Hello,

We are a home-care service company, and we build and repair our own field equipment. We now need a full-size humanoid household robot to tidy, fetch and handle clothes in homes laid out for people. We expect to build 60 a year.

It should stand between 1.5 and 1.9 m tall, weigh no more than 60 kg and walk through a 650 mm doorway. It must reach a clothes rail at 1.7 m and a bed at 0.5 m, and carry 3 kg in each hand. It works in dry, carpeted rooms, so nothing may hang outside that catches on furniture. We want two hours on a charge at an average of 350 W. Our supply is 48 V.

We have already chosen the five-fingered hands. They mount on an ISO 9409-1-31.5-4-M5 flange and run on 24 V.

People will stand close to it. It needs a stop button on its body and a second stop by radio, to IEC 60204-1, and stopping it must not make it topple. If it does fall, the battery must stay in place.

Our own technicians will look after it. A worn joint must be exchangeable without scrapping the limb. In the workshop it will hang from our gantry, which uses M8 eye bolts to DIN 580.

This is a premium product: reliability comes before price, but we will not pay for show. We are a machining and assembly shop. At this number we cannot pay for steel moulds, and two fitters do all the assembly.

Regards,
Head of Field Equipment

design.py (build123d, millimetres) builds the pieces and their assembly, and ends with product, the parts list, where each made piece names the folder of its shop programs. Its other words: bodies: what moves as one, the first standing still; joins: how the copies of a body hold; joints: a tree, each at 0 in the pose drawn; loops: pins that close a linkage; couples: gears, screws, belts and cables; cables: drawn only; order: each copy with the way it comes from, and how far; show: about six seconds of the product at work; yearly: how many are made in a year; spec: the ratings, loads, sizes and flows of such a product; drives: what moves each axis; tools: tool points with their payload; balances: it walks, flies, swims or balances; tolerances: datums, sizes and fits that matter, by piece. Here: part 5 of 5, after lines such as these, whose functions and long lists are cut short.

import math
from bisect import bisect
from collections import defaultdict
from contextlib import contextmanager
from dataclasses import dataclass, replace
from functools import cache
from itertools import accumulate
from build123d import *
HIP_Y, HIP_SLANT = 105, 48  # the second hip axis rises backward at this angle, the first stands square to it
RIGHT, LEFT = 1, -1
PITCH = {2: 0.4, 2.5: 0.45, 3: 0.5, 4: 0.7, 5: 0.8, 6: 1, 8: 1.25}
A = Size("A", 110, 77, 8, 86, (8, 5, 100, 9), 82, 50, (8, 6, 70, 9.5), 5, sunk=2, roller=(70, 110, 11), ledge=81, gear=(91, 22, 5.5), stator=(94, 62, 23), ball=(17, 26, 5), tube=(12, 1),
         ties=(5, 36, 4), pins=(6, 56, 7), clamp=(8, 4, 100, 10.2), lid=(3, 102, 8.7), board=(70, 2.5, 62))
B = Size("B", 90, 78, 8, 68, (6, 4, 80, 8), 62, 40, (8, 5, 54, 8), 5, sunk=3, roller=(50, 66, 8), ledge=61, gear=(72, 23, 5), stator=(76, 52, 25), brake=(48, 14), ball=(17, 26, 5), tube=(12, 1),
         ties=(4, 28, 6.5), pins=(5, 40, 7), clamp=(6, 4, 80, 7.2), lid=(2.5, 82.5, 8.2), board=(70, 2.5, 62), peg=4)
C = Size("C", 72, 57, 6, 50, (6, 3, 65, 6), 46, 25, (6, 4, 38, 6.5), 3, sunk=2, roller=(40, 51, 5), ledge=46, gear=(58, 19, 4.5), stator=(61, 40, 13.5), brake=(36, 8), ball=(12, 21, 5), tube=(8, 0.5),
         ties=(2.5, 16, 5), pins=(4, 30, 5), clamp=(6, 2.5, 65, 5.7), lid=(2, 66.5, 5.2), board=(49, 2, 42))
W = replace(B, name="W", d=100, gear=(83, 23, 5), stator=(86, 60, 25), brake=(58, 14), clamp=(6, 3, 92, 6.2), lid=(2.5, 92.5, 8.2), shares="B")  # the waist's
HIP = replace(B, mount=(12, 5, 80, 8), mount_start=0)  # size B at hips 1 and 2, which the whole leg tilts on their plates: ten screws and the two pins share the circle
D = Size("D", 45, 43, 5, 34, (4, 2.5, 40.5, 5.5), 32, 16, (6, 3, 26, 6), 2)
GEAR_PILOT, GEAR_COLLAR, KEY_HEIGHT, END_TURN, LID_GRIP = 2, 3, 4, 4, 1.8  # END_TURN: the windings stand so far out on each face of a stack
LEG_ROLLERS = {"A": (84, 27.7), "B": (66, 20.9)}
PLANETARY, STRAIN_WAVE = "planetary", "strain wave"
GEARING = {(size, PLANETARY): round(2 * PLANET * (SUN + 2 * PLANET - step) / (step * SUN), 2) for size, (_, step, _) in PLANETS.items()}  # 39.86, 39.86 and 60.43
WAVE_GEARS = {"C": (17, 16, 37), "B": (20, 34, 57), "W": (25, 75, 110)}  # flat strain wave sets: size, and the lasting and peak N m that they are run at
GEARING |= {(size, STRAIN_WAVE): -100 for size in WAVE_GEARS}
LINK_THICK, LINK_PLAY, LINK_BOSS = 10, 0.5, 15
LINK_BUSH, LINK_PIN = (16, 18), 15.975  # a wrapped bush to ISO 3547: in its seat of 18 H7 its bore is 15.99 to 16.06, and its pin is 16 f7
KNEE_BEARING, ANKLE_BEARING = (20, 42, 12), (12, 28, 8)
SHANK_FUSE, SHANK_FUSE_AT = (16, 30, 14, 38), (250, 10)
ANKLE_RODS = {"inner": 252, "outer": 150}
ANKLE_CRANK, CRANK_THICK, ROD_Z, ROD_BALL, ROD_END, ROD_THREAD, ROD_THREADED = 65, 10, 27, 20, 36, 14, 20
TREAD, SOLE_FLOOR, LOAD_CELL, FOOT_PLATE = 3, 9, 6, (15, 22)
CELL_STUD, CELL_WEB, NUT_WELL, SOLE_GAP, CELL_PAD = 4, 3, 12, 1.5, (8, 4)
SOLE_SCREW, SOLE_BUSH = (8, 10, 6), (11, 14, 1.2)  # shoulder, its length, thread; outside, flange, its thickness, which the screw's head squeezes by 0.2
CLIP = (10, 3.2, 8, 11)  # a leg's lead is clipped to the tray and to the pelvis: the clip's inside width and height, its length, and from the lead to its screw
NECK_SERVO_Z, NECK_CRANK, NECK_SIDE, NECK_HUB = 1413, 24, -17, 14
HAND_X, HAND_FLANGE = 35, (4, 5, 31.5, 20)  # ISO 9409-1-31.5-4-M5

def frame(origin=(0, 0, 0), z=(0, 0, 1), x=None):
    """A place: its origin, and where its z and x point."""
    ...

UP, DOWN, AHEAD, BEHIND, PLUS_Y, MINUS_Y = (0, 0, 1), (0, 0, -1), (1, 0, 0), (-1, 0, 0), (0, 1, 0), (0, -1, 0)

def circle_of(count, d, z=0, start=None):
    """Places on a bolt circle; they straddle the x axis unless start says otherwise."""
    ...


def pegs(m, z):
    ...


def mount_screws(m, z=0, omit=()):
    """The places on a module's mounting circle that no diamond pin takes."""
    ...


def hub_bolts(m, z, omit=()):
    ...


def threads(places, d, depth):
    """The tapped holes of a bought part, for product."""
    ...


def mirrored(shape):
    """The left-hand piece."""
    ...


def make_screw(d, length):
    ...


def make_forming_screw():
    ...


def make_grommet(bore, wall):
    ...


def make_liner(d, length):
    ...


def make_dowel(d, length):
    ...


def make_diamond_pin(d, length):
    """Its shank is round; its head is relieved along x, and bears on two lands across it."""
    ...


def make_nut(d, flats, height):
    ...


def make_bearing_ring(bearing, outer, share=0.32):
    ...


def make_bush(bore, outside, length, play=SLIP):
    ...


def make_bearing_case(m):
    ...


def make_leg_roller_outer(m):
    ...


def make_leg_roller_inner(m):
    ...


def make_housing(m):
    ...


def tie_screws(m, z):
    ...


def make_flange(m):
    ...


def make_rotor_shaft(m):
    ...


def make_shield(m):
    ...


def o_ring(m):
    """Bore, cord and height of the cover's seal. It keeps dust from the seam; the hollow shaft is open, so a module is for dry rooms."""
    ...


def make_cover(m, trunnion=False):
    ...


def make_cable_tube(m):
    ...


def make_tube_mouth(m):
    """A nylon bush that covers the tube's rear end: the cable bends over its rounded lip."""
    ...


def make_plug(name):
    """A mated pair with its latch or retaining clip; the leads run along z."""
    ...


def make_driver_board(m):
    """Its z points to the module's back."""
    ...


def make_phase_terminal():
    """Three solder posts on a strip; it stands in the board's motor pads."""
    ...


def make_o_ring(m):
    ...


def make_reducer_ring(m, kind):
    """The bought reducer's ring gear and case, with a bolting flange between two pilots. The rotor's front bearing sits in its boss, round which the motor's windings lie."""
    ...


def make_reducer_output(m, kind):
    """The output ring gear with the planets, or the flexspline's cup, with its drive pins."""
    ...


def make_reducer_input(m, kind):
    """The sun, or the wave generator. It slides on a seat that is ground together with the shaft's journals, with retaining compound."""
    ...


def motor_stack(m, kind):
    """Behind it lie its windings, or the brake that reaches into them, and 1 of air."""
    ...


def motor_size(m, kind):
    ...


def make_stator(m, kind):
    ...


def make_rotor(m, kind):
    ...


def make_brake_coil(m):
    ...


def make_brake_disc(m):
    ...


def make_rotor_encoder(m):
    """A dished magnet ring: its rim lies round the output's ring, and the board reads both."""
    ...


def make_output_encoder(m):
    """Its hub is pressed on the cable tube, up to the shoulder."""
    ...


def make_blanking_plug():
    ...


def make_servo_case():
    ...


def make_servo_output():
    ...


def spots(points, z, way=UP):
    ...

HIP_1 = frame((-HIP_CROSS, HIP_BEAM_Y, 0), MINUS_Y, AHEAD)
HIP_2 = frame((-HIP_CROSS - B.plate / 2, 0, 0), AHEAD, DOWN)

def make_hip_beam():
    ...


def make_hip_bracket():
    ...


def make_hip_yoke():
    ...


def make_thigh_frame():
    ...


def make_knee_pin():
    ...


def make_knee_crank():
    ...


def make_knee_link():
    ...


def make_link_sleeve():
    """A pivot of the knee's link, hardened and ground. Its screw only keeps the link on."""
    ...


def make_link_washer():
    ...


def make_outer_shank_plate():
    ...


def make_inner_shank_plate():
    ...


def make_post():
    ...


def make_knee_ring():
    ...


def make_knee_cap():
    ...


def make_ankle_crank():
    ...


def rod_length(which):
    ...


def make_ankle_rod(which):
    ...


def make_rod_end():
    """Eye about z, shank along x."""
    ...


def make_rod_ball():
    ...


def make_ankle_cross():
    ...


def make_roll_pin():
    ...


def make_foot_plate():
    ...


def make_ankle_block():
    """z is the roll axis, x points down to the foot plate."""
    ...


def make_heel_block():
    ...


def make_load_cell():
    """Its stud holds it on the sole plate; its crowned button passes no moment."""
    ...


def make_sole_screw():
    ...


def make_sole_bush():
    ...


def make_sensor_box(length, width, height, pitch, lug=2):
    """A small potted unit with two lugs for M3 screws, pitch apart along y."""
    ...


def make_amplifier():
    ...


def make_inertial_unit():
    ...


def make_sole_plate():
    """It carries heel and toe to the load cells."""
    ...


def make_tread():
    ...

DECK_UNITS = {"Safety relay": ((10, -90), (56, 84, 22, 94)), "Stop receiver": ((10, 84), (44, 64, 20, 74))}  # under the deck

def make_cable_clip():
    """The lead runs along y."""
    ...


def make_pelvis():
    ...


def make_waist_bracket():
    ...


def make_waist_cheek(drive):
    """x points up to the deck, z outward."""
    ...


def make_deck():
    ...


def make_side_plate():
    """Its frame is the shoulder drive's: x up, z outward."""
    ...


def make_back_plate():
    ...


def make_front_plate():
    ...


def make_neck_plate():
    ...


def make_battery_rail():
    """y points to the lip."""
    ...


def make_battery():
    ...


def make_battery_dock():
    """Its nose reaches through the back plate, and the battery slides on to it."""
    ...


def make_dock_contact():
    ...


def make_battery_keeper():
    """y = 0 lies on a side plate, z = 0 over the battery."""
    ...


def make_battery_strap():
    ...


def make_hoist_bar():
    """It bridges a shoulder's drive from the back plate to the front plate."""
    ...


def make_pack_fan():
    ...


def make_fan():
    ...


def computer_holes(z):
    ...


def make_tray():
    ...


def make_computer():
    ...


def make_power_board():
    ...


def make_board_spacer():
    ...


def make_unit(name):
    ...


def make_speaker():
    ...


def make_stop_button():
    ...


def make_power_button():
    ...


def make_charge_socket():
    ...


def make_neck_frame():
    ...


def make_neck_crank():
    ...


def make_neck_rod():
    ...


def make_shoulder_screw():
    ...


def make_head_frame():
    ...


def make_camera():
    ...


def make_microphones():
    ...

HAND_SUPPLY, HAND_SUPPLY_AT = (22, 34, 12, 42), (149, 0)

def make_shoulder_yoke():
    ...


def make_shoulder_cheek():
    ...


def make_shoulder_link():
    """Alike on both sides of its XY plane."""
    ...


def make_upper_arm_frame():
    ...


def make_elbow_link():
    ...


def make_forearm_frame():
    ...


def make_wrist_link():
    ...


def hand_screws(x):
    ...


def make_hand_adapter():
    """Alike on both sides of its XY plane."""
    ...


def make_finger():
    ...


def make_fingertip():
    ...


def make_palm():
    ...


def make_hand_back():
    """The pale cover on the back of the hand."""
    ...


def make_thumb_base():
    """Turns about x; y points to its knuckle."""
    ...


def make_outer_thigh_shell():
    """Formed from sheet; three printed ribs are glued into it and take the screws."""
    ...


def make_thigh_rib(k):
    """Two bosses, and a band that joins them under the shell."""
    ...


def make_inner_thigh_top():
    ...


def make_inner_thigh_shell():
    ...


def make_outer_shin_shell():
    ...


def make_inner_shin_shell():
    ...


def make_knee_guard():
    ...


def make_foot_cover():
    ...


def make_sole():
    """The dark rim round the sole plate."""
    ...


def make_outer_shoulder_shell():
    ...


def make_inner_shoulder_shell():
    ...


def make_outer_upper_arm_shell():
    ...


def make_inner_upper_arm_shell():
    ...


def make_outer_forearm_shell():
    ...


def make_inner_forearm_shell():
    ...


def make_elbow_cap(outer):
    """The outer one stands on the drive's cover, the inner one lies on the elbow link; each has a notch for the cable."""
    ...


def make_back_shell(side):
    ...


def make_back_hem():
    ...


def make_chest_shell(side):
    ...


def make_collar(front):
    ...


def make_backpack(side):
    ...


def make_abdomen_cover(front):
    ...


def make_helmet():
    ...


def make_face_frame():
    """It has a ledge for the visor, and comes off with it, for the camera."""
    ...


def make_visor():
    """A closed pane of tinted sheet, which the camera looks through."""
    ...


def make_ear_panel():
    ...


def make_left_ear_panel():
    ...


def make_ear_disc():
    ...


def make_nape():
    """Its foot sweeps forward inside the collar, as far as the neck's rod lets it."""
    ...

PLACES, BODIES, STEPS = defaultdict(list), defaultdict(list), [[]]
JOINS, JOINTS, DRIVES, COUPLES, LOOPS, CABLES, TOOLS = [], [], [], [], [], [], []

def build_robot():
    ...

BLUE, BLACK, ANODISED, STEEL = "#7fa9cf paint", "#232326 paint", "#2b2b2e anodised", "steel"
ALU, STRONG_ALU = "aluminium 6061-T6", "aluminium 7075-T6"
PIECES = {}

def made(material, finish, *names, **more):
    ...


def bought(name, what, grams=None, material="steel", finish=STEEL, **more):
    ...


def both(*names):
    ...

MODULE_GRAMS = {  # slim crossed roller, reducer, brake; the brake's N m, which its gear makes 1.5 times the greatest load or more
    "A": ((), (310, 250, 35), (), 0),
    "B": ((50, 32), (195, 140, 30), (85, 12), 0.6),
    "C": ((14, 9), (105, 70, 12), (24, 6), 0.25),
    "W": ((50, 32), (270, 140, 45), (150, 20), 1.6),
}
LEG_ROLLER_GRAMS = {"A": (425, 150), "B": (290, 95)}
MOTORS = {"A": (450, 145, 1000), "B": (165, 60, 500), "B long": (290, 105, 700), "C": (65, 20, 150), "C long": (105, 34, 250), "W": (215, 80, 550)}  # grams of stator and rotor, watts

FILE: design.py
def list_pieces():
    for m in (A, B, C, W):
        s, core, (roller, gears, brake, holds) = m.name, m.core, MODULE_GRAMS[m.name]
        made(ALU, ANODISED, f"Housing {s}", f"Cover {s}", f"End shield {s}", *[f"Bearing case {s}"] * bool(roller))
        made(STRONG_ALU, "aluminium", f"Flange {core}")
        made("alloy steel 42CrMo4", STEEL, f"Rotor shaft {core}")
        made("stainless steel 304", "stainless steel", f"Cable tube {core}")
        for part, grams in zip(("outer", "inner"), roller):
            bought(f"Crossed roller {core} {part} ring", "crossed roller bearing {} x {} x {}, full complement, sealed".format(*m.roller), grams)
        for part, grams in zip(("outer", "inner"), LEG_ROLLER_GRAMS.get(s, ())):
            leg = HIP if m is B else m
            holes = {"threads": threads(mount_screws(leg), leg.mount[1], leg.mount[3] + 1.5 * PITCH[leg.mount[1]])} if part == "outer" else {}
            what = "crossed roller bearing with mounting holes {} x {} x {:g}, pitch circle {}, C0 {} kN, sealed".format(m.roller[0], m.d, -m.z_collar, *LEG_ROLLERS[s])
            bought(f"Leg roller {s} {part} ring", what, grams, finish="blackened steel", **holes)
        for kind, ratio in ((kind, ratio) for (size, kind), ratio in GEARING.items() if size == s):
            sort = "compound planetary reducer" if kind == PLANETARY else f"flat strain wave reducer, size {WAVE_GEARS[s][0]},"
            for part, grams in zip(("ring", "output", "input"), gears):
                ties = {"threads": threads(tie_screws(m, m.z_gear), m.ties[0], m.gear[2])} if part == "output" else {}
                bought(f"Reducer {part} {s} {kind}", f"hollow {sort} {abs(ratio):g}:1, {m.gear[0]} mm, with a bolting flange of {m.d}", grams, finish="blackened steel", **ties)
            *motor, watts = MOTORS[size := motor_size(m, kind)]
            for part, grams, finish in zip(("Stator", "Rotor"), motor, ("copper", "blackened steel")):
                bought(f"{part} {size}", f"frameless brushless motor {m.stator[0]} mm, stack {motor_stack(m, kind):g}, {motor_stack(m, kind) + 2 * END_TURN:g} over the windings, 48 V {watts} W", grams, finish=finish)
        for part, grams in zip(("coil", "disc"), brake):
            bought(f"Brake {part} {s}", "spring-applied friction brake {} x {}, {} N m, 48 V 4 W, released by over-excitation".format(*m.brake, holds), grams)
        bought(f"Rotor encoder ring {core}", f"encoder magnet ring on its hub, bore {m.shaft_end}", 4, "aluminium", "blackened steel")
        bought(f"Output encoder ring {core}", f"encoder magnet ring on its hub, bore {m.ring_seat:g}", 2, "aluminium", "blackened steel")
        bought(f"Tube mouth {m.tube_bore:g}", f"flanged nylon cable bush for a bore of {m.tube_bore:g}", 0.1, "PA6", "black plastic")
        bought(f"O-ring {s}", "ORING {:g}x{:g}".format(*o_ring(m)[:2]))
        made("FR4", "green", f"Driver board {m.board[0]}")
    made(ALU, ANODISED, "Trunnion cover B", "Trunnion cover W", "Battery keeper", "Battery strap")
    made("FR4", "green", "Power board")
    made(STRONG_ALU, ANODISED, "Hip beam", "Pelvis", "Hip bracket", "Hip yoke", "Waist bracket", "Knee crank", "Knee link", "Ankle crank", "Shoulder yoke", "Shoulder link", "Foot plate", "Sole plate", "Hoist bar", "Neck frame",
         *both("thigh frame", "inner shank plate", "outer shank plate", "upper arm frame", "elbow link", "forearm frame", "wrist link"))
    made(ALU, ANODISED, "Ankle block", "Heel block", "Waist drive cheek", "Waist support cheek", "Deck", "Side plate", "Back plate", "Front plate", "Neck plate", "Neck crank", "Head frame", "Shoulder cheek", "Hand adapter")
    made(ALU, "aluminium", "Post", "Knee ring", "Neck rod")
    made("aluminium 5052-H32", "aluminium", "Tray")
    made("alloy steel 42CrMo4", "blackened steel", "Knee pin", "Link sleeve", "Ankle cross", "Roll pin")
    made("stainless steel 303", "stainless steel", "Inner ankle rod", "Outer ankle rod")
    for which in ANKLE_RODS:
        ends = ((0, ROD_THREADED), (rod_length(which), rod_length(which) - ROD_THREADED))
        PIECES[f"{which.capitalize()} ankle rod"]["threads"] = [{"male": True, "d": 8, "pitch": 1.25, "from": (0, 0, a), "to": (0, 0, b)} for a, b in ends]
    made("acetal (POM)", "black plastic", "Battery rail")
    made("rubber", "black rubber", "Tread")
    made("ABS", BLUE, *both("outer thigh shell"), inside=BLACK)
    made("PA12", BLUE, "Back hem", *both("chest shell", "back shell"))
    made("PA12", BLACK, *both("inner thigh shell", "inner thigh top"))
    made("PA12", "black plastic", *both("upper thigh rib", "middle thigh rib", "lower thigh rib"))
    made("PA12", BLUE, "Foot cover", "Front collar", "Rear collar", *both("outer shin shell", "outer shoulder shell", "inner shoulder shell", "outer upper arm shell", "outer forearm shell", "ear panel"))
    made("PA12", BLACK, "Sole", "Knee guard", "Knee cap", "Nape", "Helmet", "Face frame", "Upper backpack", "Lower backpack", "Front abdomen cover", "Rear abdomen cover", "Outer elbow cap", "Inner elbow cap", *both("inner shin shell", "inner upper arm shell", "inner forearm shell"))
    made("PA12", "#d8d6d8 plastic", "Ear disc")
    made("PC", "#1b1b20 plastic", "Visor")  # smoke-tinted, and clear to infrared

    servo, hand = "hollow servo actuator 45 mm with strain wave gear, driver and encoders, 48 V 60 W, CAN", "dexterous hand with six lead screw servo actuators, 24 V 48 W, CAN"
    bought("Servo case", servo, 240, "aluminium", ANODISED, threads=threads(circle_of(D.mount[0], D.mount[2]), D.mount[1], 7))
    bought("Servo output", servo, 60, threads=threads(hub_bolts(D, D.face), D.bolts[1], 8))
    for name in both("palm"):
        bought(name, hand, 380, "aluminium", BLACK, threads=threads(hand_screws(0), HAND_FLANGE[1], 9))
    for name, grams, finish in (*((n, 15, "#d5d5d8 plastic") for n in both("hand back")), ("Finger", 16, "#d5d5d8 plastic"), ("Fingertip", 11, "#d5d5d8 plastic"), ("Thumb base", 10, BLACK), ("Thumb", 16, BLACK), ("Thumb tip", 11, BLACK)):
        bought(name, hand, grams, "PA6-GF30", finish)
    for part in ("outer", "inner"):
        for number in (6801, 6803, 6001):
            bought(f"Bearing {number} {part} ring", f"BEARING {number}")
        bought(f"Knee bearing {part} ring", "cylindrical roller bearing NJ1004, 20 x 42 x 12, greased, with sealing washer", 46 if part == "outer" else 26)
    rod_end = "rod end M8, female, high misalignment"
    bought("Rod end", rod_end, 32, finish="stainless steel", threads=threads([frame((ROD_END, 0, 0), AHEAD)], 8, 18))
    bought("Rod end ball", rod_end, 14, finish="stainless steel")
    bought("Jam nut", "ISO4035 M8")
    bought("Cell nut", f"ISO4032 M{CELL_STUD}")
    bought("Link bush", "PTFE-lined wrapped bronze bush 16 x 18 x 10, maintenance-free", 4, "phosphor bronze", "bronze")
    bought("Link washer", "large washer ISO 7093, 8.4 x 24 x 2", 6)
    bought("Leg plug", "keyed cable plug and socket, Powerpole 15/45 in a block with a retaining clip: two poles of 45 A on 4 mm2, and the CAN pair", 24, "PC", "black plastic")
    bought("Cable clip", "nylon cable clip for a flat lead of {} x {}, M3".format(*CLIP[:2]), 0.4, "PA6", "black plastic")
    bought("Arm plug", "keyed, latching cable plug and socket, Micro-Fit 3.0, 6 contacts", 2.4, "PA6", "black plastic")
    bought("Neck bush", "sintered bronze bush 8 x 12 x 14", 7, "sintered bronze", "bronze")
    bought("Shoulder screw", "shoulder screw 5 x 4.5, M4", 3, threads=[{"male": True, "d": 4, "pitch": 0.7, "from": (0, 0, 0), "to": (0, 0, -5)}])
    bought("Forming screw", "TAPPING 2.9x9.5")
    bought("Blanking plug", "blanking plug for a 15 mm hole", 0.8, "rubber", "black rubber")
    bought("Stop pin", "hardened dowel pin 6 x 16", 3.5, "bearing steel 100Cr6")
    bought("Diamond pin", f"hardened diamond locating pin {B.peg} x 10", 0.9, "bearing steel 100Cr6")
    bought("Phase terminal", "terminal strip with three solder posts, pitch 6", 0.6, "brass C360", "brass")
    bought("Board spacer", "nylon spacer 3.2 x 6 x 7.5", 0.2, "PA6", "white plastic")
    bought("Battery", "lithium-ion battery 48 V 700 Wh with protection board, thermistor, switch input and fused charge port on one socket", 4200, "PC-ABS V0", "black plastic")
    dock = "floating blind-mate battery connector, 60 V 80 A, with charge and signal contacts"
    bought("Battery dock", dock, 35, "PBT-GF30 V0", "black plastic")
    bought("Dock contact", dock, 11, "brass C360", "brass")
    bought("Safety relay", "two-channel safety relay with cross-fault and contactor monitoring, one instant and two off-delayed contacts, 24 V 2 W", 150, "PC-ABS V0", "#e0b81c plastic")
    bought("Stop receiver", "radio emergency stop receiver, two channels, 24 V 1 W, with its hand transmitter", 80, "PC-ABS V0", "#e0b81c plastic")
    bought("Shank fuse", "fuse block with plug sockets and a 10 A 58 V blade fuse", 12, "PBT-GF30 V0", "black plastic")
    bought("Hand converter", "DC-DC converter 36 to 75 V in, 24 V 60 W out, with plug sockets", 28, "aluminium", "aluminium")
    bought("Pack fan", "fan 40 x 10, 24 V 1 W", 16, "PBT-GF30", "black plastic")
    bought("Computer", "embedded computer 24 V 25 W with heat sink, Ethernet and CAN FD", 260, "aluminium", "aluminium", threads=threads(spots(computer_holes(0), 0, DOWN), 3, 7))
    bought("Fan", "fan 60 x 15, 24 V 2 W", 45, "PBT-GF30", "black plastic")
    bought("Converter", "DC-DC converter 48 V to 24 V 150 W", 130, "aluminium", "aluminium")
    bought("Contactor", "DC contactor 100 A with precharge and mirror contact, coil 48 V 2 W", 120, "PBT-GF30", "black plastic")
    bought("Fuse holder", "fuse block 58 V with fuses of 60 A and 5 A", 35, "PBT-GF30", "black plastic")
    bought("Brake resistor", "regeneration clamp with resistor and fuse, 56 V 50 W", 40, "aluminium", "brass")
    bought("Speaker", "speaker 4 ohm 3 W", 40, "ABS", "black plastic")
    bought("Microphones", "microphone array, USB 5 V", 8, "ABS", "black plastic")
    bought("Camera", "depth camera 90 x 25 x 25, USB 5 V 3 W", 72, "aluminium", "black plastic")
    bought("Inertial unit", "inertial measurement unit, 12 to 60 V, CAN", 15, "aluminium", "aluminium")
    stud = lambda d, length: [{"male": True, "d": d, "pitch": PITCH[d], "from": (0, 0, 0), "to": (0, 0, -length)}]
    bought("Load cell", "compression button load cell, 18 mm, 2 kN, safe to 3 kN, with an M4 stud", 10, "stainless steel 304", "stainless steel", threads=stud(CELL_STUD, CELL_WEB + 3.8))
    bought("Cell pad", "hardened and ground rest pad {} x {}".format(*CELL_PAD), 1.6, "bearing steel 100Cr6")
    bought("Sole screw", "low-head shoulder screw {} x {}, M{}".format(*SOLE_SCREW), 8, threads=stud(SOLE_SCREW[2], FOOT_PLATE[1] - FOOT_PLATE[0]))
    bought("Sole bush", "flanged polyurethane bush 8 x 11 x 3, 90 Shore A", 0.3, "TPU", "black rubber")
    bought("Load cell amplifier", "four-channel bridge amplifier, 48 V, CAN", 6, "ABS", "black plastic")
    neck = {"d": 16, "pitch": 1, "male": True, "from": (0, 0, -10), "to": (0, 0, 0)}
    bought("Stop button", "emergency stop button 16 mm, two channels, 60 V 1 A", 18, "PA6", "red plastic", threads=[neck])
    bought("Power button", "momentary push button 16 mm, 60 V 1 A", 9, "PA6", "black plastic", threads=[neck])
    bought("Charge socket", "two-pole panel socket 16 mm, touch-proof, 60 V 5 A", 9, "PA6", "black plastic", threads=[neck])
    bought("Panel nut", "panel nut M16 x 1", 2, "PA6", "black plastic", threads=[neck | {"male": False, "from": (0, 0, 0), "to": (0, 0, 4)}])
    for name in PLACES:
        kind, _, size = name.rpartition(" ")
        if standard := {"Screw": "ISO4762", "Dowel": "ISO2338"}.get(kind):
            bought(name, f"{standard} {size}")
        elif kind == "Liner":
            bought(name, f"nylon sleeve, outside and length {size}", 0.1, "PA6", "black plastic")
        elif kind == "Grommet":
            bought(name, f"rubber grommet, bore and panel {size}", 0.4, "rubber", "black rubber")


def pin_holes(z, *seats):
    """The holes of the hip modules' diamond pins are reamed in one set-up with the pilot, and held close to it."""
    return {"features": [{"at": tuple(round(v, 2) for v in (place * p).position), "d": B.peg, "position": PIN_POSITION} for place in seats for p in pegs(B, z)]}


PIN_POSITION = 0.04
TOLERANCES = {
    "Hip beam": pin_holes(B.plate / 2, *(Pos(0, 0, side * HIP_Y) * HIP_1 for side in (-1, 1))),
    "Hip bracket": pin_holes(B.plate / 2, HIP_2),
}


def copies(name, piece):
    return [place * piece for place in PLACES[name]]


def pose(seconds, **degrees):
    return {"move": {name.replace("_", " "): angle for name, angle in degrees.items()}, "seconds": seconds}


SHOW = [
    pose(1.2, right_shoulder_pitch=35, right_elbow=30, right_wrist_yaw=-35, left_shoulder_pitch=15, left_index_finger=40, left_middle_finger=40, left_ring_finger=40, left_little_finger=40, left_thumb=12, neck_pitch=-15),
    pose(1.2, right_shoulder_pitch=-5, right_elbow=-10, right_wrist_yaw=20, right_forearm_twist=30, right_wrist_pitch=20, waist_pitch=10, neck_pitch=22),
    pose(1.2, right_shoulder_pitch=30, right_shoulder_roll=35, right_arm_twist=-30, right_elbow=60, left_shoulder_pitch=-10, left_shoulder_roll=20, left_elbow=45, left_arm_twist=-20, left_forearm_twist=-50,
         left_wrist_yaw=-20, left_wrist_pitch=30, waist_pitch=0, waist_yaw=-15, neck_yaw=-45, neck_pitch=0),
    pose(1.2, right_hip_pitch=40, right_knee=70, right_ankle_pitch=28, right_ankle_roll=8, right_hip_1=8, right_hip_2=-8),
    pose(1.2, right_hip_pitch=0, right_knee=0, right_ankle_pitch=0, right_ankle_roll=0, right_hip_1=0, right_hip_2=0, waist_yaw=0, neck_yaw=0, right_shoulder_pitch=0, right_shoulder_roll=0, right_arm_twist=0, right_elbow=0,
         right_forearm_twist=0, right_wrist_yaw=0, right_wrist_pitch=0, left_shoulder_pitch=0, left_shoulder_roll=0, left_elbow=0, left_arm_twist=0, left_forearm_twist=0, left_wrist_yaw=0, left_wrist_pitch=0),
]

if __name__ == "__main__":
    build_robot()
    list_pieces()
    assembly = Compound(children=[
        *copies("Hip beam", make_hip_beam()),  # Hip beam
        *copies("Inertial unit", make_inertial_unit()),  # Inertial unit
        *copies("Pelvis", make_pelvis()),  # Pelvis
        *copies("Bearing case B", make_bearing_case(B)),  # Bearing case B
        *copies("Housing B", make_housing(B)),  # Housing B
        *copies("Crossed roller B outer ring", make_bearing_ring(B.roller, True, 0.46)),  # Crossed roller B outer ring
        *copies("Crossed roller B inner ring", make_bearing_ring(B.roller, False, 0.46)),  # Crossed roller B inner ring
        *copies("Reducer ring B strain wave", make_reducer_ring(B, STRAIN_WAVE)),  # Reducer ring B strain wave
        *copies("Reducer output B strain wave", make_reducer_output(B, STRAIN_WAVE)),  # Reducer output B strain wave
        *copies("Reducer input B strain wave", make_reducer_input(B, STRAIN_WAVE)),  # Reducer input B strain wave
        *copies("Flange B", make_flange(B)),  # Flange B
        *copies("Bearing 6803 outer ring", make_bearing_ring(B.ball, True)),  # Bearing 6803 outer ring
        *copies("Bearing 6803 inner ring", make_bearing_ring(B.ball, False)),  # Bearing 6803 inner ring
        *copies("Rotor shaft B", make_rotor_shaft(B)),  # Rotor shaft B
        *copies("Stator B", make_stator(B, STRAIN_WAVE)),  # Stator B
        *copies("Rotor B", make_rotor(B, STRAIN_WAVE)),  # Rotor B
        *copies("Brake coil B", make_brake_coil(B)),  # Brake coil B
        *copies("Brake disc B", make_brake_disc(B)),  # Brake disc B
        *copies("End shield B", make_shield(B)),  # End shield B
        *copies("Rotor encoder ring B", make_rotor_encoder(B)),  # Rotor encoder ring B
        *copies("Cable tube B", make_cable_tube(B)),  # Cable tube B
        *copies("Output encoder ring B", make_output_encoder(B)),  # Output encoder ring B
        *copies("Driver board 70", make_driver_board(B)),  # Driver board 70
        *copies("Phase terminal", make_phase_terminal()),  # Phase terminal
        *copies("Cover B", make_cover(B)),  # Cover B
        *copies("O-ring B", make_o_ring(B)),  # O-ring B
        *copies("Stop pin", make_dowel(6, 16)),  # Stop pin
        *copies("Reducer ring B planetary", make_reducer_ring(B, PLANETARY)),  # Reducer ring B planetary
        *copies("Reducer output B planetary", make_reducer_output(B, PLANETARY)),  # Reducer output B planetary
        *copies("Reducer input B planetary", make_reducer_input(B, PLANETARY)),  # Reducer input B planetary
        *copies("Hip bracket", make_hip_bracket()),  # Hip bracket
        *copies("Blanking plug", make_blanking_plug()),  # Blanking plug
        *copies("Hip yoke", make_hip_yoke()),  # Hip yoke
        *copies("Housing A", make_housing(A)),  # Housing A
        *copies("Leg roller A outer ring", make_leg_roller_outer(A)),  # Leg roller A outer ring
        *copies("Leg roller B outer ring", make_leg_roller_outer(HIP)),  # Leg roller B outer ring
        *copies("Leg roller A inner ring", make_leg_roller_inner(A)),  # Leg roller A inner ring
        *copies("Leg roller B inner ring", make_leg_roller_inner(HIP)),  # Leg roller B inner ring
        *copies("Reducer ring A planetary", make_reducer_ring(A, PLANETARY)),  # Reducer ring A planetary
        *copies("Reducer output A planetary", make_reducer_output(A, PLANETARY)),  # Reducer output A planetary
        *copies("Reducer input A planetary", make_reducer_input(A, PLANETARY)),  # Reducer input A planetary
        *copies("Flange A", make_flange(A)),  # Flange A
        *copies("Rotor shaft A", make_rotor_shaft(A)),  # Rotor shaft A
        *copies("Stator A", make_stator(A, PLANETARY)),  # Stator A
        *copies("Rotor A", make_rotor(A, PLANETARY)),  # Rotor A
        *copies("End shield A", make_shield(A)),  # End shield A
        *copies("Rotor encoder ring A", make_rotor_encoder(A)),  # Rotor encoder ring A
        *copies("Cable tube A", make_cable_tube(A)),  # Cable tube A
        *copies("Output encoder ring A", make_output_encoder(A)),  # Output encoder ring A
        *copies("Cover A", make_cover(A)),  # Cover A
        *copies("O-ring A", make_o_ring(A)),  # O-ring A
        *copies("Right thigh frame", make_thigh_frame()),  # Right thigh frame
        *copies("Knee pin", make_knee_pin()),  # Knee pin
        *copies("Knee crank", make_knee_crank()),  # Knee crank
        *copies("Right inner shank plate", make_inner_shank_plate()),  # Right inner shank plate
        *copies("Knee bearing outer ring", make_bearing_ring(KNEE_BEARING, True)),  # Knee bearing outer ring
        *copies("Knee bearing inner ring", make_bearing_ring(KNEE_BEARING, False)),  # Knee bearing inner ring
        *copies("Bearing 6001 outer ring", make_bearing_ring(ANKLE_BEARING, True)),  # Bearing 6001 outer ring
        *copies("Bearing 6001 inner ring", make_bearing_ring(ANKLE_BEARING, False)),  # Bearing 6001 inner ring
        *copies("Bearing case C", make_bearing_case(C)),  # Bearing case C
        *copies("Housing C", make_housing(C)),  # Housing C
        *copies("Crossed roller C outer ring", make_bearing_ring(C.roller, True, 0.46)),  # Crossed roller C outer ring
        *copies("Crossed roller C inner ring", make_bearing_ring(C.roller, False, 0.46)),  # Crossed roller C inner ring
        *copies("Reducer ring C planetary", make_reducer_ring(C, PLANETARY)),  # Reducer ring C planetary
        *copies("Reducer output C planetary", make_reducer_output(C, PLANETARY)),  # Reducer output C planetary
        *copies("Reducer input C planetary", make_reducer_input(C, PLANETARY)),  # Reducer input C planetary
        *copies("Flange C", make_flange(C)),  # Flange C
        *copies("Bearing 6801 outer ring", make_bearing_ring(C.ball, True)),  # Bearing 6801 outer ring
        *copies("Bearing 6801 inner ring", make_bearing_ring(C.ball, False)),  # Bearing 6801 inner ring
        *copies("Rotor shaft C", make_rotor_shaft(C)),  # Rotor shaft C
        *copies("Stator C", make_stator(C, STRAIN_WAVE)),  # Stator C
        *copies("Rotor C", make_rotor(C, STRAIN_WAVE)),  # Rotor C
        *copies("End shield C", make_shield(C)),  # End shield C
        *copies("Rotor encoder ring C", make_rotor_encoder(C)),  # Rotor encoder ring C
        *copies("Cable tube C", make_cable_tube(C)),  # Cable tube C
        *copies("Output encoder ring C", make_output_encoder(C)),  # Output encoder ring C
        *copies("Driver board 49", make_driver_board(C)),  # Driver board 49
        *copies("Cover C", make_cover(C)),  # Cover C
        *copies("O-ring C", make_o_ring(C)),  # O-ring C
        *copies("Ankle crank", make_ankle_crank()),  # Ankle crank
        *copies("Post", make_post()),  # Post
        *copies("Ankle cross", make_ankle_cross()),  # Ankle cross
        *copies("Roll pin", make_roll_pin()),  # Roll pin
        *copies("Ankle block", make_ankle_block()),  # Ankle block
        *copies("Foot plate", make_foot_plate()),  # Foot plate
        *copies("Heel block", make_heel_block()),  # Heel block
        *copies("Load cell amplifier", make_amplifier()),  # Load cell amplifier
        *copies("Foot cover", make_foot_cover()),  # Foot cover
        *copies("Forming screw", make_forming_screw()),  # Forming screw
        *copies("Load cell", make_load_cell()),  # Load cell
        *copies("Cell pad", make_dowel(*CELL_PAD)),  # Cell pad
        *copies("Sole screw", make_sole_screw()),  # Sole screw
        *copies("Sole bush", make_sole_bush()),  # Sole bush
        *copies("Sole", make_sole()),  # Sole
        *copies("Tread", make_tread()),  # Tread
        *copies("Right outer shank plate", make_outer_shank_plate()),  # Right outer shank plate
        *copies("Knee link", make_knee_link()),  # Knee link
        *copies("Link bush", make_bush(*LINK_BUSH, LINK_THICK, 0.02)),  # Link bush
        *copies("Link sleeve", make_link_sleeve()),  # Link sleeve
        *copies("Outer ankle rod", make_ankle_rod("outer")),  # Outer ankle rod
        *copies("Jam nut", make_nut(8, 13, 4)),  # Jam nut
        *copies("Rod end", make_rod_end()),  # Rod end
        *copies("Rod end ball", make_rod_ball()),  # Rod end ball
        *copies("Inner ankle rod", make_ankle_rod("inner")),  # Inner ankle rod
        *copies("Knee guard", make_knee_guard()),  # Knee guard
        *copies("Knee ring", make_knee_ring()),  # Knee ring
        *copies("Knee cap", make_knee_cap()),  # Knee cap
        *copies("Right inner shin shell", make_inner_shin_shell()),  # Right inner shin shell
        *copies("Right outer shin shell", make_outer_shin_shell()),  # Right outer shin shell
        *copies("Right inner thigh shell", make_inner_thigh_shell()),  # Right inner thigh shell
        *copies("Right inner thigh top", make_inner_thigh_top()),  # Right inner thigh top
        *copies("Right outer thigh shell", make_outer_thigh_shell()),  # Right outer thigh shell
        *copies("Right upper thigh rib", make_thigh_rib(0)),  # Right upper thigh rib
        *copies("Right middle thigh rib", make_thigh_rib(1)),  # Right middle thigh rib
        *copies("Right lower thigh rib", make_thigh_rib(2)),  # Right lower thigh rib
        *copies("Left thigh frame", mirrored(make_thigh_frame())),  # Left thigh frame
        *copies("Left inner shank plate", mirrored(make_inner_shank_plate())),  # Left inner shank plate
        *copies("Left outer shank plate", mirrored(make_outer_shank_plate())),  # Left outer shank plate
        *copies("Left inner shin shell", mirrored(make_inner_shin_shell())),  # Left inner shin shell
        *copies("Left outer shin shell", mirrored(make_outer_shin_shell())),  # Left outer shin shell
        *copies("Left inner thigh shell", mirrored(make_inner_thigh_shell())),  # Left inner thigh shell
        *copies("Left inner thigh top", mirrored(make_inner_thigh_top())),  # Left inner thigh top
        *copies("Left outer thigh shell", mirrored(make_outer_thigh_shell())),  # Left outer thigh shell
        *copies("Left upper thigh rib", mirrored(make_thigh_rib(0))),  # Left upper thigh rib
        *copies("Left middle thigh rib", mirrored(make_thigh_rib(1))),  # Left middle thigh rib
        *copies("Left lower thigh rib", mirrored(make_thigh_rib(2))),  # Left lower thigh rib
        *copies("Waist bracket", make_waist_bracket()),  # Waist bracket
        *copies("Trunnion cover B", make_cover(B, trunnion=True)),  # Trunnion cover B
        *copies("Waist drive cheek", make_waist_cheek(True)),  # Waist drive cheek
        *copies("Waist support cheek", make_waist_cheek(False)),  # Waist support cheek
        *copies("Tray", make_tray()),  # Tray
        *copies("Computer", make_computer()),  # Computer
        *copies("Board spacer", make_board_spacer()),  # Board spacer
        *copies("Power board", make_power_board()),  # Power board
        *copies("Deck", make_deck()),  # Deck
        *copies("Battery rail", make_battery_rail()),  # Battery rail
        *copies("Back plate", make_back_plate()),  # Back plate
        *copies("Converter", make_unit("Converter")),  # Converter
        *copies("Contactor", make_unit("Contactor")),  # Contactor
        *copies("Fuse holder", make_unit("Fuse holder")),  # Fuse holder
        *copies("Brake resistor", make_unit("Brake resistor")),  # Brake resistor
        *copies("Side plate", make_side_plate()),  # Side plate
        *copies("Fan", make_fan()),  # Fan
        *copies("Front plate", make_front_plate()),  # Front plate
        *copies("Speaker", make_speaker()),  # Speaker
        *copies("Battery", make_battery()),  # Battery
        *copies("Neck plate", make_neck_plate()),  # Neck plate
        *copies("Servo case", make_servo_case()),  # Servo case
        *copies("Servo output", make_servo_output()),  # Servo output
        *copies("Neck frame", make_neck_frame()),  # Neck frame
        *copies("Neck crank", make_neck_crank()),  # Neck crank
        *copies("Neck rod", make_neck_rod()),  # Neck rod
        *copies("Shoulder screw", make_shoulder_screw()),  # Shoulder screw
        *copies("Neck bush", make_bush(8, 12, NECK_HUB)),  # Neck bush
        *copies("Rear collar", make_collar(False)),  # Rear collar
        *copies("Front collar", make_collar(True)),  # Front collar
        *copies("Nape", make_nape()),  # Nape
        *copies("Head frame", make_head_frame()),  # Head frame
        *copies("Microphones", make_microphones()),  # Microphones
        *copies("Helmet", make_helmet()),  # Helmet
        *copies("Camera", make_camera()),  # Camera
        *copies("Face frame", make_face_frame()),  # Face frame
        *copies("Visor", make_visor()),  # Visor
        *copies("Ear disc", make_ear_disc()),  # Ear disc
        *copies("Right ear panel", make_ear_panel()),  # Right ear panel
        *copies("Left ear panel", make_left_ear_panel()),  # Left ear panel
        *copies("Shoulder yoke", make_shoulder_yoke()),  # Shoulder yoke
        *copies("Shoulder link", make_shoulder_link()),  # Shoulder link
        *copies("Reducer ring C strain wave", make_reducer_ring(C, STRAIN_WAVE)),  # Reducer ring C strain wave
        *copies("Reducer output C strain wave", make_reducer_output(C, STRAIN_WAVE)),  # Reducer output C strain wave
        *copies("Reducer input C strain wave", make_reducer_input(C, STRAIN_WAVE)),  # Reducer input C strain wave
        *copies("Brake coil C", make_brake_coil(C)),  # Brake coil C
        *copies("Brake disc C", make_brake_disc(C)),  # Brake disc C
        *copies("Right upper arm frame", make_upper_arm_frame()),  # Right upper arm frame
        *copies("Right elbow link", make_elbow_link()),  # Right elbow link
        *copies("Right forearm frame", make_forearm_frame()),  # Right forearm frame
        *copies("Right wrist link", make_wrist_link()),  # Right wrist link
        *copies("Hand adapter", make_hand_adapter()),  # Hand adapter
        *copies("Right palm", make_palm()),  # Right palm
        *copies("Right hand back", make_hand_back()),  # Right hand back
        *copies("Finger", make_finger()),  # Finger
        *copies("Fingertip", make_fingertip()),  # Fingertip
        *copies("Thumb base", make_thumb_base()),  # Thumb base
        *copies("Thumb", make_finger()),  # Thumb
        *copies("Thumb tip", make_fingertip()),  # Thumb tip
        *copies("Right inner shoulder shell", make_inner_shoulder_shell()),  # Right inner shoulder shell
        *copies("Right outer upper arm shell", make_outer_upper_arm_shell()),  # Right outer upper arm shell
        *copies("Right inner upper arm shell", make_inner_upper_arm_shell()),  # Right inner upper arm shell
        *copies("Right outer forearm shell", make_outer_forearm_shell()),  # Right outer forearm shell
        *copies("Right inner forearm shell", make_inner_forearm_shell()),  # Right inner forearm shell
        *copies("Outer elbow cap", make_elbow_cap(True)),  # Outer elbow cap
        *copies("Inner elbow cap", make_elbow_cap(False)),  # Inner elbow cap
        *copies("Shoulder cheek", make_shoulder_cheek()),  # Shoulder cheek
        *copies("Right outer shoulder shell", make_outer_shoulder_shell()),  # Right outer shoulder shell
        *copies("Left upper arm frame", mirrored(make_upper_arm_frame())),  # Left upper arm frame
        *copies("Left elbow link", mirrored(make_elbow_link())),  # Left elbow link
        *copies("Left forearm frame", mirrored(make_forearm_frame())),  # Left forearm frame
        *copies("Left wrist link", mirrored(make_wrist_link())),  # Left wrist link
        *copies("Left palm", mirrored(make_palm())),  # Left palm
        *copies("Left hand back", mirrored(make_hand_back())),  # Left hand back
        *copies("Left inner shoulder shell", mirrored(make_inner_shoulder_shell())),  # Left inner shoulder shell
        *copies("Left outer upper arm shell", mirrored(make_outer_upper_arm_shell())),  # Left outer upper arm shell
        *copies("Left inner upper arm shell", mirrored(make_inner_upper_arm_shell())),  # Left inner upper arm shell
        *copies("Left outer forearm shell", mirrored(make_outer_forearm_shell())),  # Left outer forearm shell
        *copies("Left inner forearm shell", mirrored(make_inner_forearm_shell())),  # Left inner forearm shell
        *copies("Left outer shoulder shell", mirrored(make_outer_shoulder_shell())),  # Left outer shoulder shell
        *copies("Rear abdomen cover", make_abdomen_cover(False)),  # Rear abdomen cover
        *copies("Front abdomen cover", make_abdomen_cover(True)),  # Front abdomen cover
        *copies("Back hem", make_back_hem()),  # Back hem
        *copies("Right back shell", make_back_shell(RIGHT)),  # Right back shell
        *copies("Left back shell", make_back_shell(LEFT)),  # Left back shell
        *copies("Right chest shell", make_chest_shell(RIGHT)),  # Right chest shell
        *copies("Left chest shell", make_chest_shell(LEFT)),  # Left chest shell
        *copies("Upper backpack", make_backpack(1)),  # Upper backpack
        *copies("Lower backpack", make_backpack(-1)),  # Lower backpack
        *copies("Stop button", make_stop_button()),  # Stop button
        *copies("Panel nut", make_nut(16, 19, 4)),  # Panel nut
        *copies("Power button", make_power_button()),  # Power button
        *copies("Charge socket", make_charge_socket()),  # Charge socket
        *copies("Bearing case W", make_bearing_case(W)),  # Bearing case W
        *copies("Housing W", make_housing(W)),  # Housing W
        *copies("Reducer ring W strain wave", make_reducer_ring(W, STRAIN_WAVE)),  # Reducer ring W strain wave
        *copies("Reducer output W strain wave", make_reducer_output(W, STRAIN_WAVE)),  # Reducer output W strain wave
        *copies("Reducer input W strain wave", make_reducer_input(W, STRAIN_WAVE)),  # Reducer input W strain wave
        *copies("Stator W", make_stator(W, STRAIN_WAVE)),  # Stator W
        *copies("Rotor W", make_rotor(W, STRAIN_WAVE)),  # Rotor W
        *copies("Brake coil W", make_brake_coil(W)),  # Brake coil W
        *copies("Brake disc W", make_brake_disc(W)),  # Brake disc W
        *copies("End shield W", make_shield(W)),  # End shield W
        *copies("Cover W", make_cover(W)),  # Cover W
        *copies("Trunnion cover W", make_cover(W, trunnion=True)),  # Trunnion cover W
        *copies("O-ring W", make_o_ring(W)),  # O-ring W
        *copies("Stator B long", make_stator(B, PLANETARY)),  # Stator B long
        *copies("Rotor B long", make_rotor(B, PLANETARY)),  # Rotor B long
        *copies("Stator C long", make_stator(C, PLANETARY)),  # Stator C long
        *copies("Rotor C long", make_rotor(C, PLANETARY)),  # Rotor C long
        *copies("Tube mouth 10", make_tube_mouth(B)),  # Tube mouth 10
        *copies("Tube mouth 7", make_tube_mouth(C)),  # Tube mouth 7
        *copies("Leg plug", make_plug("Leg plug")),  # Leg plug
        *copies("Arm plug", make_plug("Arm plug")),  # Arm plug
        *copies("Cable clip", make_cable_clip()),  # Cable clip

        *copies("Shank fuse", make_sensor_box(*SHANK_FUSE)),  # Shank fuse
        *copies("Link washer", make_link_washer()),  # Link washer
        *copies("Sole plate", make_sole_plate()),  # Sole plate
        *copies("Cell nut", make_nut(CELL_STUD, 7, 3.2)),  # Cell nut
        *copies("Battery dock", make_battery_dock()),  # Battery dock
        *copies("Dock contact", make_dock_contact()),  # Dock contact
        *copies("Battery keeper", make_battery_keeper()),  # Battery keeper
        *copies("Battery strap", make_battery_strap()),  # Battery strap
        *copies("Safety relay", make_sensor_box(*DECK_UNITS["Safety relay"][1])),  # Safety relay
        *copies("Stop receiver", make_sensor_box(*DECK_UNITS["Stop receiver"][1])),  # Stop receiver
        *copies("Hoist bar", make_hoist_bar()),  # Hoist bar
        *copies("Hand converter", make_sensor_box(*HAND_SUPPLY)),  # Hand converter
        *copies("Pack fan", make_pack_fan()),  # Pack fan
        *copies("Dowel 3x6", make_dowel(3, 6)),  # Dowel 3x6
        *copies("Diamond pin", make_diamond_pin(B.peg, 10)),  # Diamond pin
        *copies("Dowel 5x10", make_dowel(5, 10)),  # Dowel 5x10
        *copies("Dowel 8x28", make_dowel(8, 28)),  # Dowel 8x28
        *copies("Grommet 12x2", make_grommet(12, 2)),  # Grommet 12x2
        *copies("Grommet 14x3", make_grommet(14, 3)),  # Grommet 14x3
        *copies("Grommet 8x2", make_grommet(8, 2)),  # Grommet 8x2
        *copies("Grommet 8x3", make_grommet(8, 3)),  # Grommet 8x3
        *copies("Liner 10x8", make_liner(10, 8)),  # Liner 10x8
        *copies("Liner 12x8", make_liner(12, 8)),  # Liner 12x8
        *copies("Liner 12x9", make_liner(12, 9)),  # Liner 12x9
        *copies("Liner 15x10", make_liner(15, 10)),  # Liner 15x10
        *copies("Liner 17x6.5", make_liner(17, 6.5)),  # Liner 17x6.5
        *copies("Liner 17x8", make_liner(17, 8)),  # Liner 17x8
        *copies("Liner 4.6x6", make_liner(4.6, 6)),  # Liner 4.6x6
        *copies("Liner 5.5x6", make_liner(5.5, 6)),  # Liner 5.5x6
        *copies("Liner 6.6x8", make_liner(6.6, 8)),  # Liner 6.6x8
        *copies("Screw M2.5x14", make_screw(2.5, 14)),  # Screw M2.5x14
        *copies("Screw M2.5x16", make_screw(2.5, 16)),  # Screw M2.5x16
        *copies("Screw M2.5x20", make_screw(2.5, 20)),  # Screw M2.5x20
        *copies("Screw M2.5x6", make_screw(2.5, 6)),  # Screw M2.5x6
        *copies("Screw M2x16", make_screw(2, 16)),  # Screw M2x16
        *copies("Screw M2x6", make_screw(2, 6)),  # Screw M2x6
        *copies("Screw M3x10", make_screw(3, 10)),  # Screw M3x10
        *copies("Screw M3x12", make_screw(3, 12)),  # Screw M3x12
        *copies("Screw M3x20", make_screw(3, 20)),  # Screw M3x20
        *copies("Screw M3x5", make_screw(3, 5)),  # Screw M3x5
        *copies("Screw M3x6", make_screw(3, 6)),  # Screw M3x6
        *copies("Screw M3x8", make_screw(3, 8)),  # Screw M3x8
        *copies("Screw M4x10", make_screw(4, 10)),  # Screw M4x10
        *copies("Screw M4x12", make_screw(4, 12)),  # Screw M4x12
        *copies("Screw M4x14", make_screw(4, 14)),  # Screw M4x14
        *copies("Screw M4x16", make_screw(4, 16)),  # Screw M4x16
        *copies("Screw M4x20", make_screw(4, 20)),  # Screw M4x20
        *copies("Screw M4x25", make_screw(4, 25)),  # Screw M4x25
        *copies("Screw M5x10", make_screw(5, 10)),  # Screw M5x10
        *copies("Screw M5x12", make_screw(5, 12)),  # Screw M5x12
        *copies("Screw M5x16", make_screw(5, 16)),  # Screw M5x16
        *copies("Screw M5x25", make_screw(5, 25)),  # Screw M5x25
        *copies("Screw M6x10", make_screw(6, 10)),  # Screw M6x10
        *copies("Screw M6x12", make_screw(6, 12)),  # Screw M6x12
        *copies("Screw M6x16", make_screw(6, 16)),  # Screw M6x16
        *copies("Screw M6x20", make_screw(6, 20)),  # Screw M6x20
        *copies("Screw M8x16", make_screw(8, 16)),  # Screw M8x16
        *copies("Screw M8x30", make_screw(8, 30)),  # Screw M8x30
    ])

product = {
    "name": "Full-size household humanoid robot",
    "yearly": 60,
    "pieces": PIECES,
    "bodies": BODIES,
    "joins": JOINS,
    "joints": JOINTS,
    "loops": LOOPS,
    "couples": COUPLES,
    "drives": DRIVES,
    "tools": TOOLS,
    "balances": True,  # the legs have no brakes: it kneels before it stops or switches off, and is serviced hanging from its hoist bars
    # Supply rails and what hangs on them:
    # battery, 48 V, 7 A on average and 60 A for seconds; the charge socket goes straight to its charge port. The power button only wakes it: from then on the power board holds its switch input,
    #   and a press goes to the motion computer. After a press of 3 s that kneels, drops the contactors and lets the hold go.
    #   6 mm2 silicone cables run from its dock through the 60 A fuse and two contactors in series to the power board's XT90; the 5 A fuse feeds the board's logic and the converter.
    # bus, 48 V, switched, a fuse and a CAN pair to each branch, from driver to driver through the hollow modules:
    #   each leg, fused 40 A, which passes 44 without end; a core of 4 mm2 a pole, plugs of 45 A and screw terminals of 50 A. Hip pitch and knee take 29 A at their rated torques and 42 at their full power,
    #   which is the controller's limit for a leg: hip 1, hip 2, hip pitch, knee, shank fuse; behind its 10 A, two cores of 0.5 mm2 a pole: inner ankle, outer ankle, the amplifier of the four load cells;
    #   each arm, fused 12 A, two cores of 0.5 mm2 a pole: shoulder pitch, shoulder roll, arm twist, elbow, forearm twist, hand converter, wrist yaw, wrist pitch;
    #   24 V, 2.5 A, from each hand converter: the hand, by a pair of its own in the wrist's bundle;
    #   waist, 12 A: pitch, yaw, inertial unit; neck, 5 A: yaw, pitch; the regeneration clamp has a socket of its own.
    # in each module: the driver board takes the three motor leads and the brake's pair, and its two angle sensors read the magnet rings of rotor and output.
    # 24 V, 6 A, from the converter: two computers (Ethernet between them, the CAN pairs to the lower one, which feeds the backpack's fans), the chest's fans, safety relay and stop receiver.
    # 5 V, 1.5 A, USB of the upper computer: camera and microphones, up the neck; its audio output feeds the speaker.
    # stop, category 1 of IEC 60204-1: the two channels of the button and of the radio receiver reach the safety relay apart. Its instant contact tells the motion computer, which halts
    #   the arms, closes their brakes at rest and lowers the robot on to its knees. After 4 s its delayed contacts drop one contactor each, whatever the computer does; it reads both mirror contacts back.
    #   The coils and the gate of their transistor hang on the 5 A fuse, not on the instant contact, so the drives keep their supply for those 4 s.
    #   If a fuse blows, the leg's drivers live on what their motors generate and brake by shorting the windings, so the leg sinks slowly. A braked arm can be pushed away by hand.
    "cables": CABLES,
    "order": STEPS[0],
    "show": SHOW,
    "tolerances": TOLERANCES,
    "spec": {"grams": 60000, "size": [None, None, 1700], "volts": 48, "watts": 350, "run_hours": 2},
}
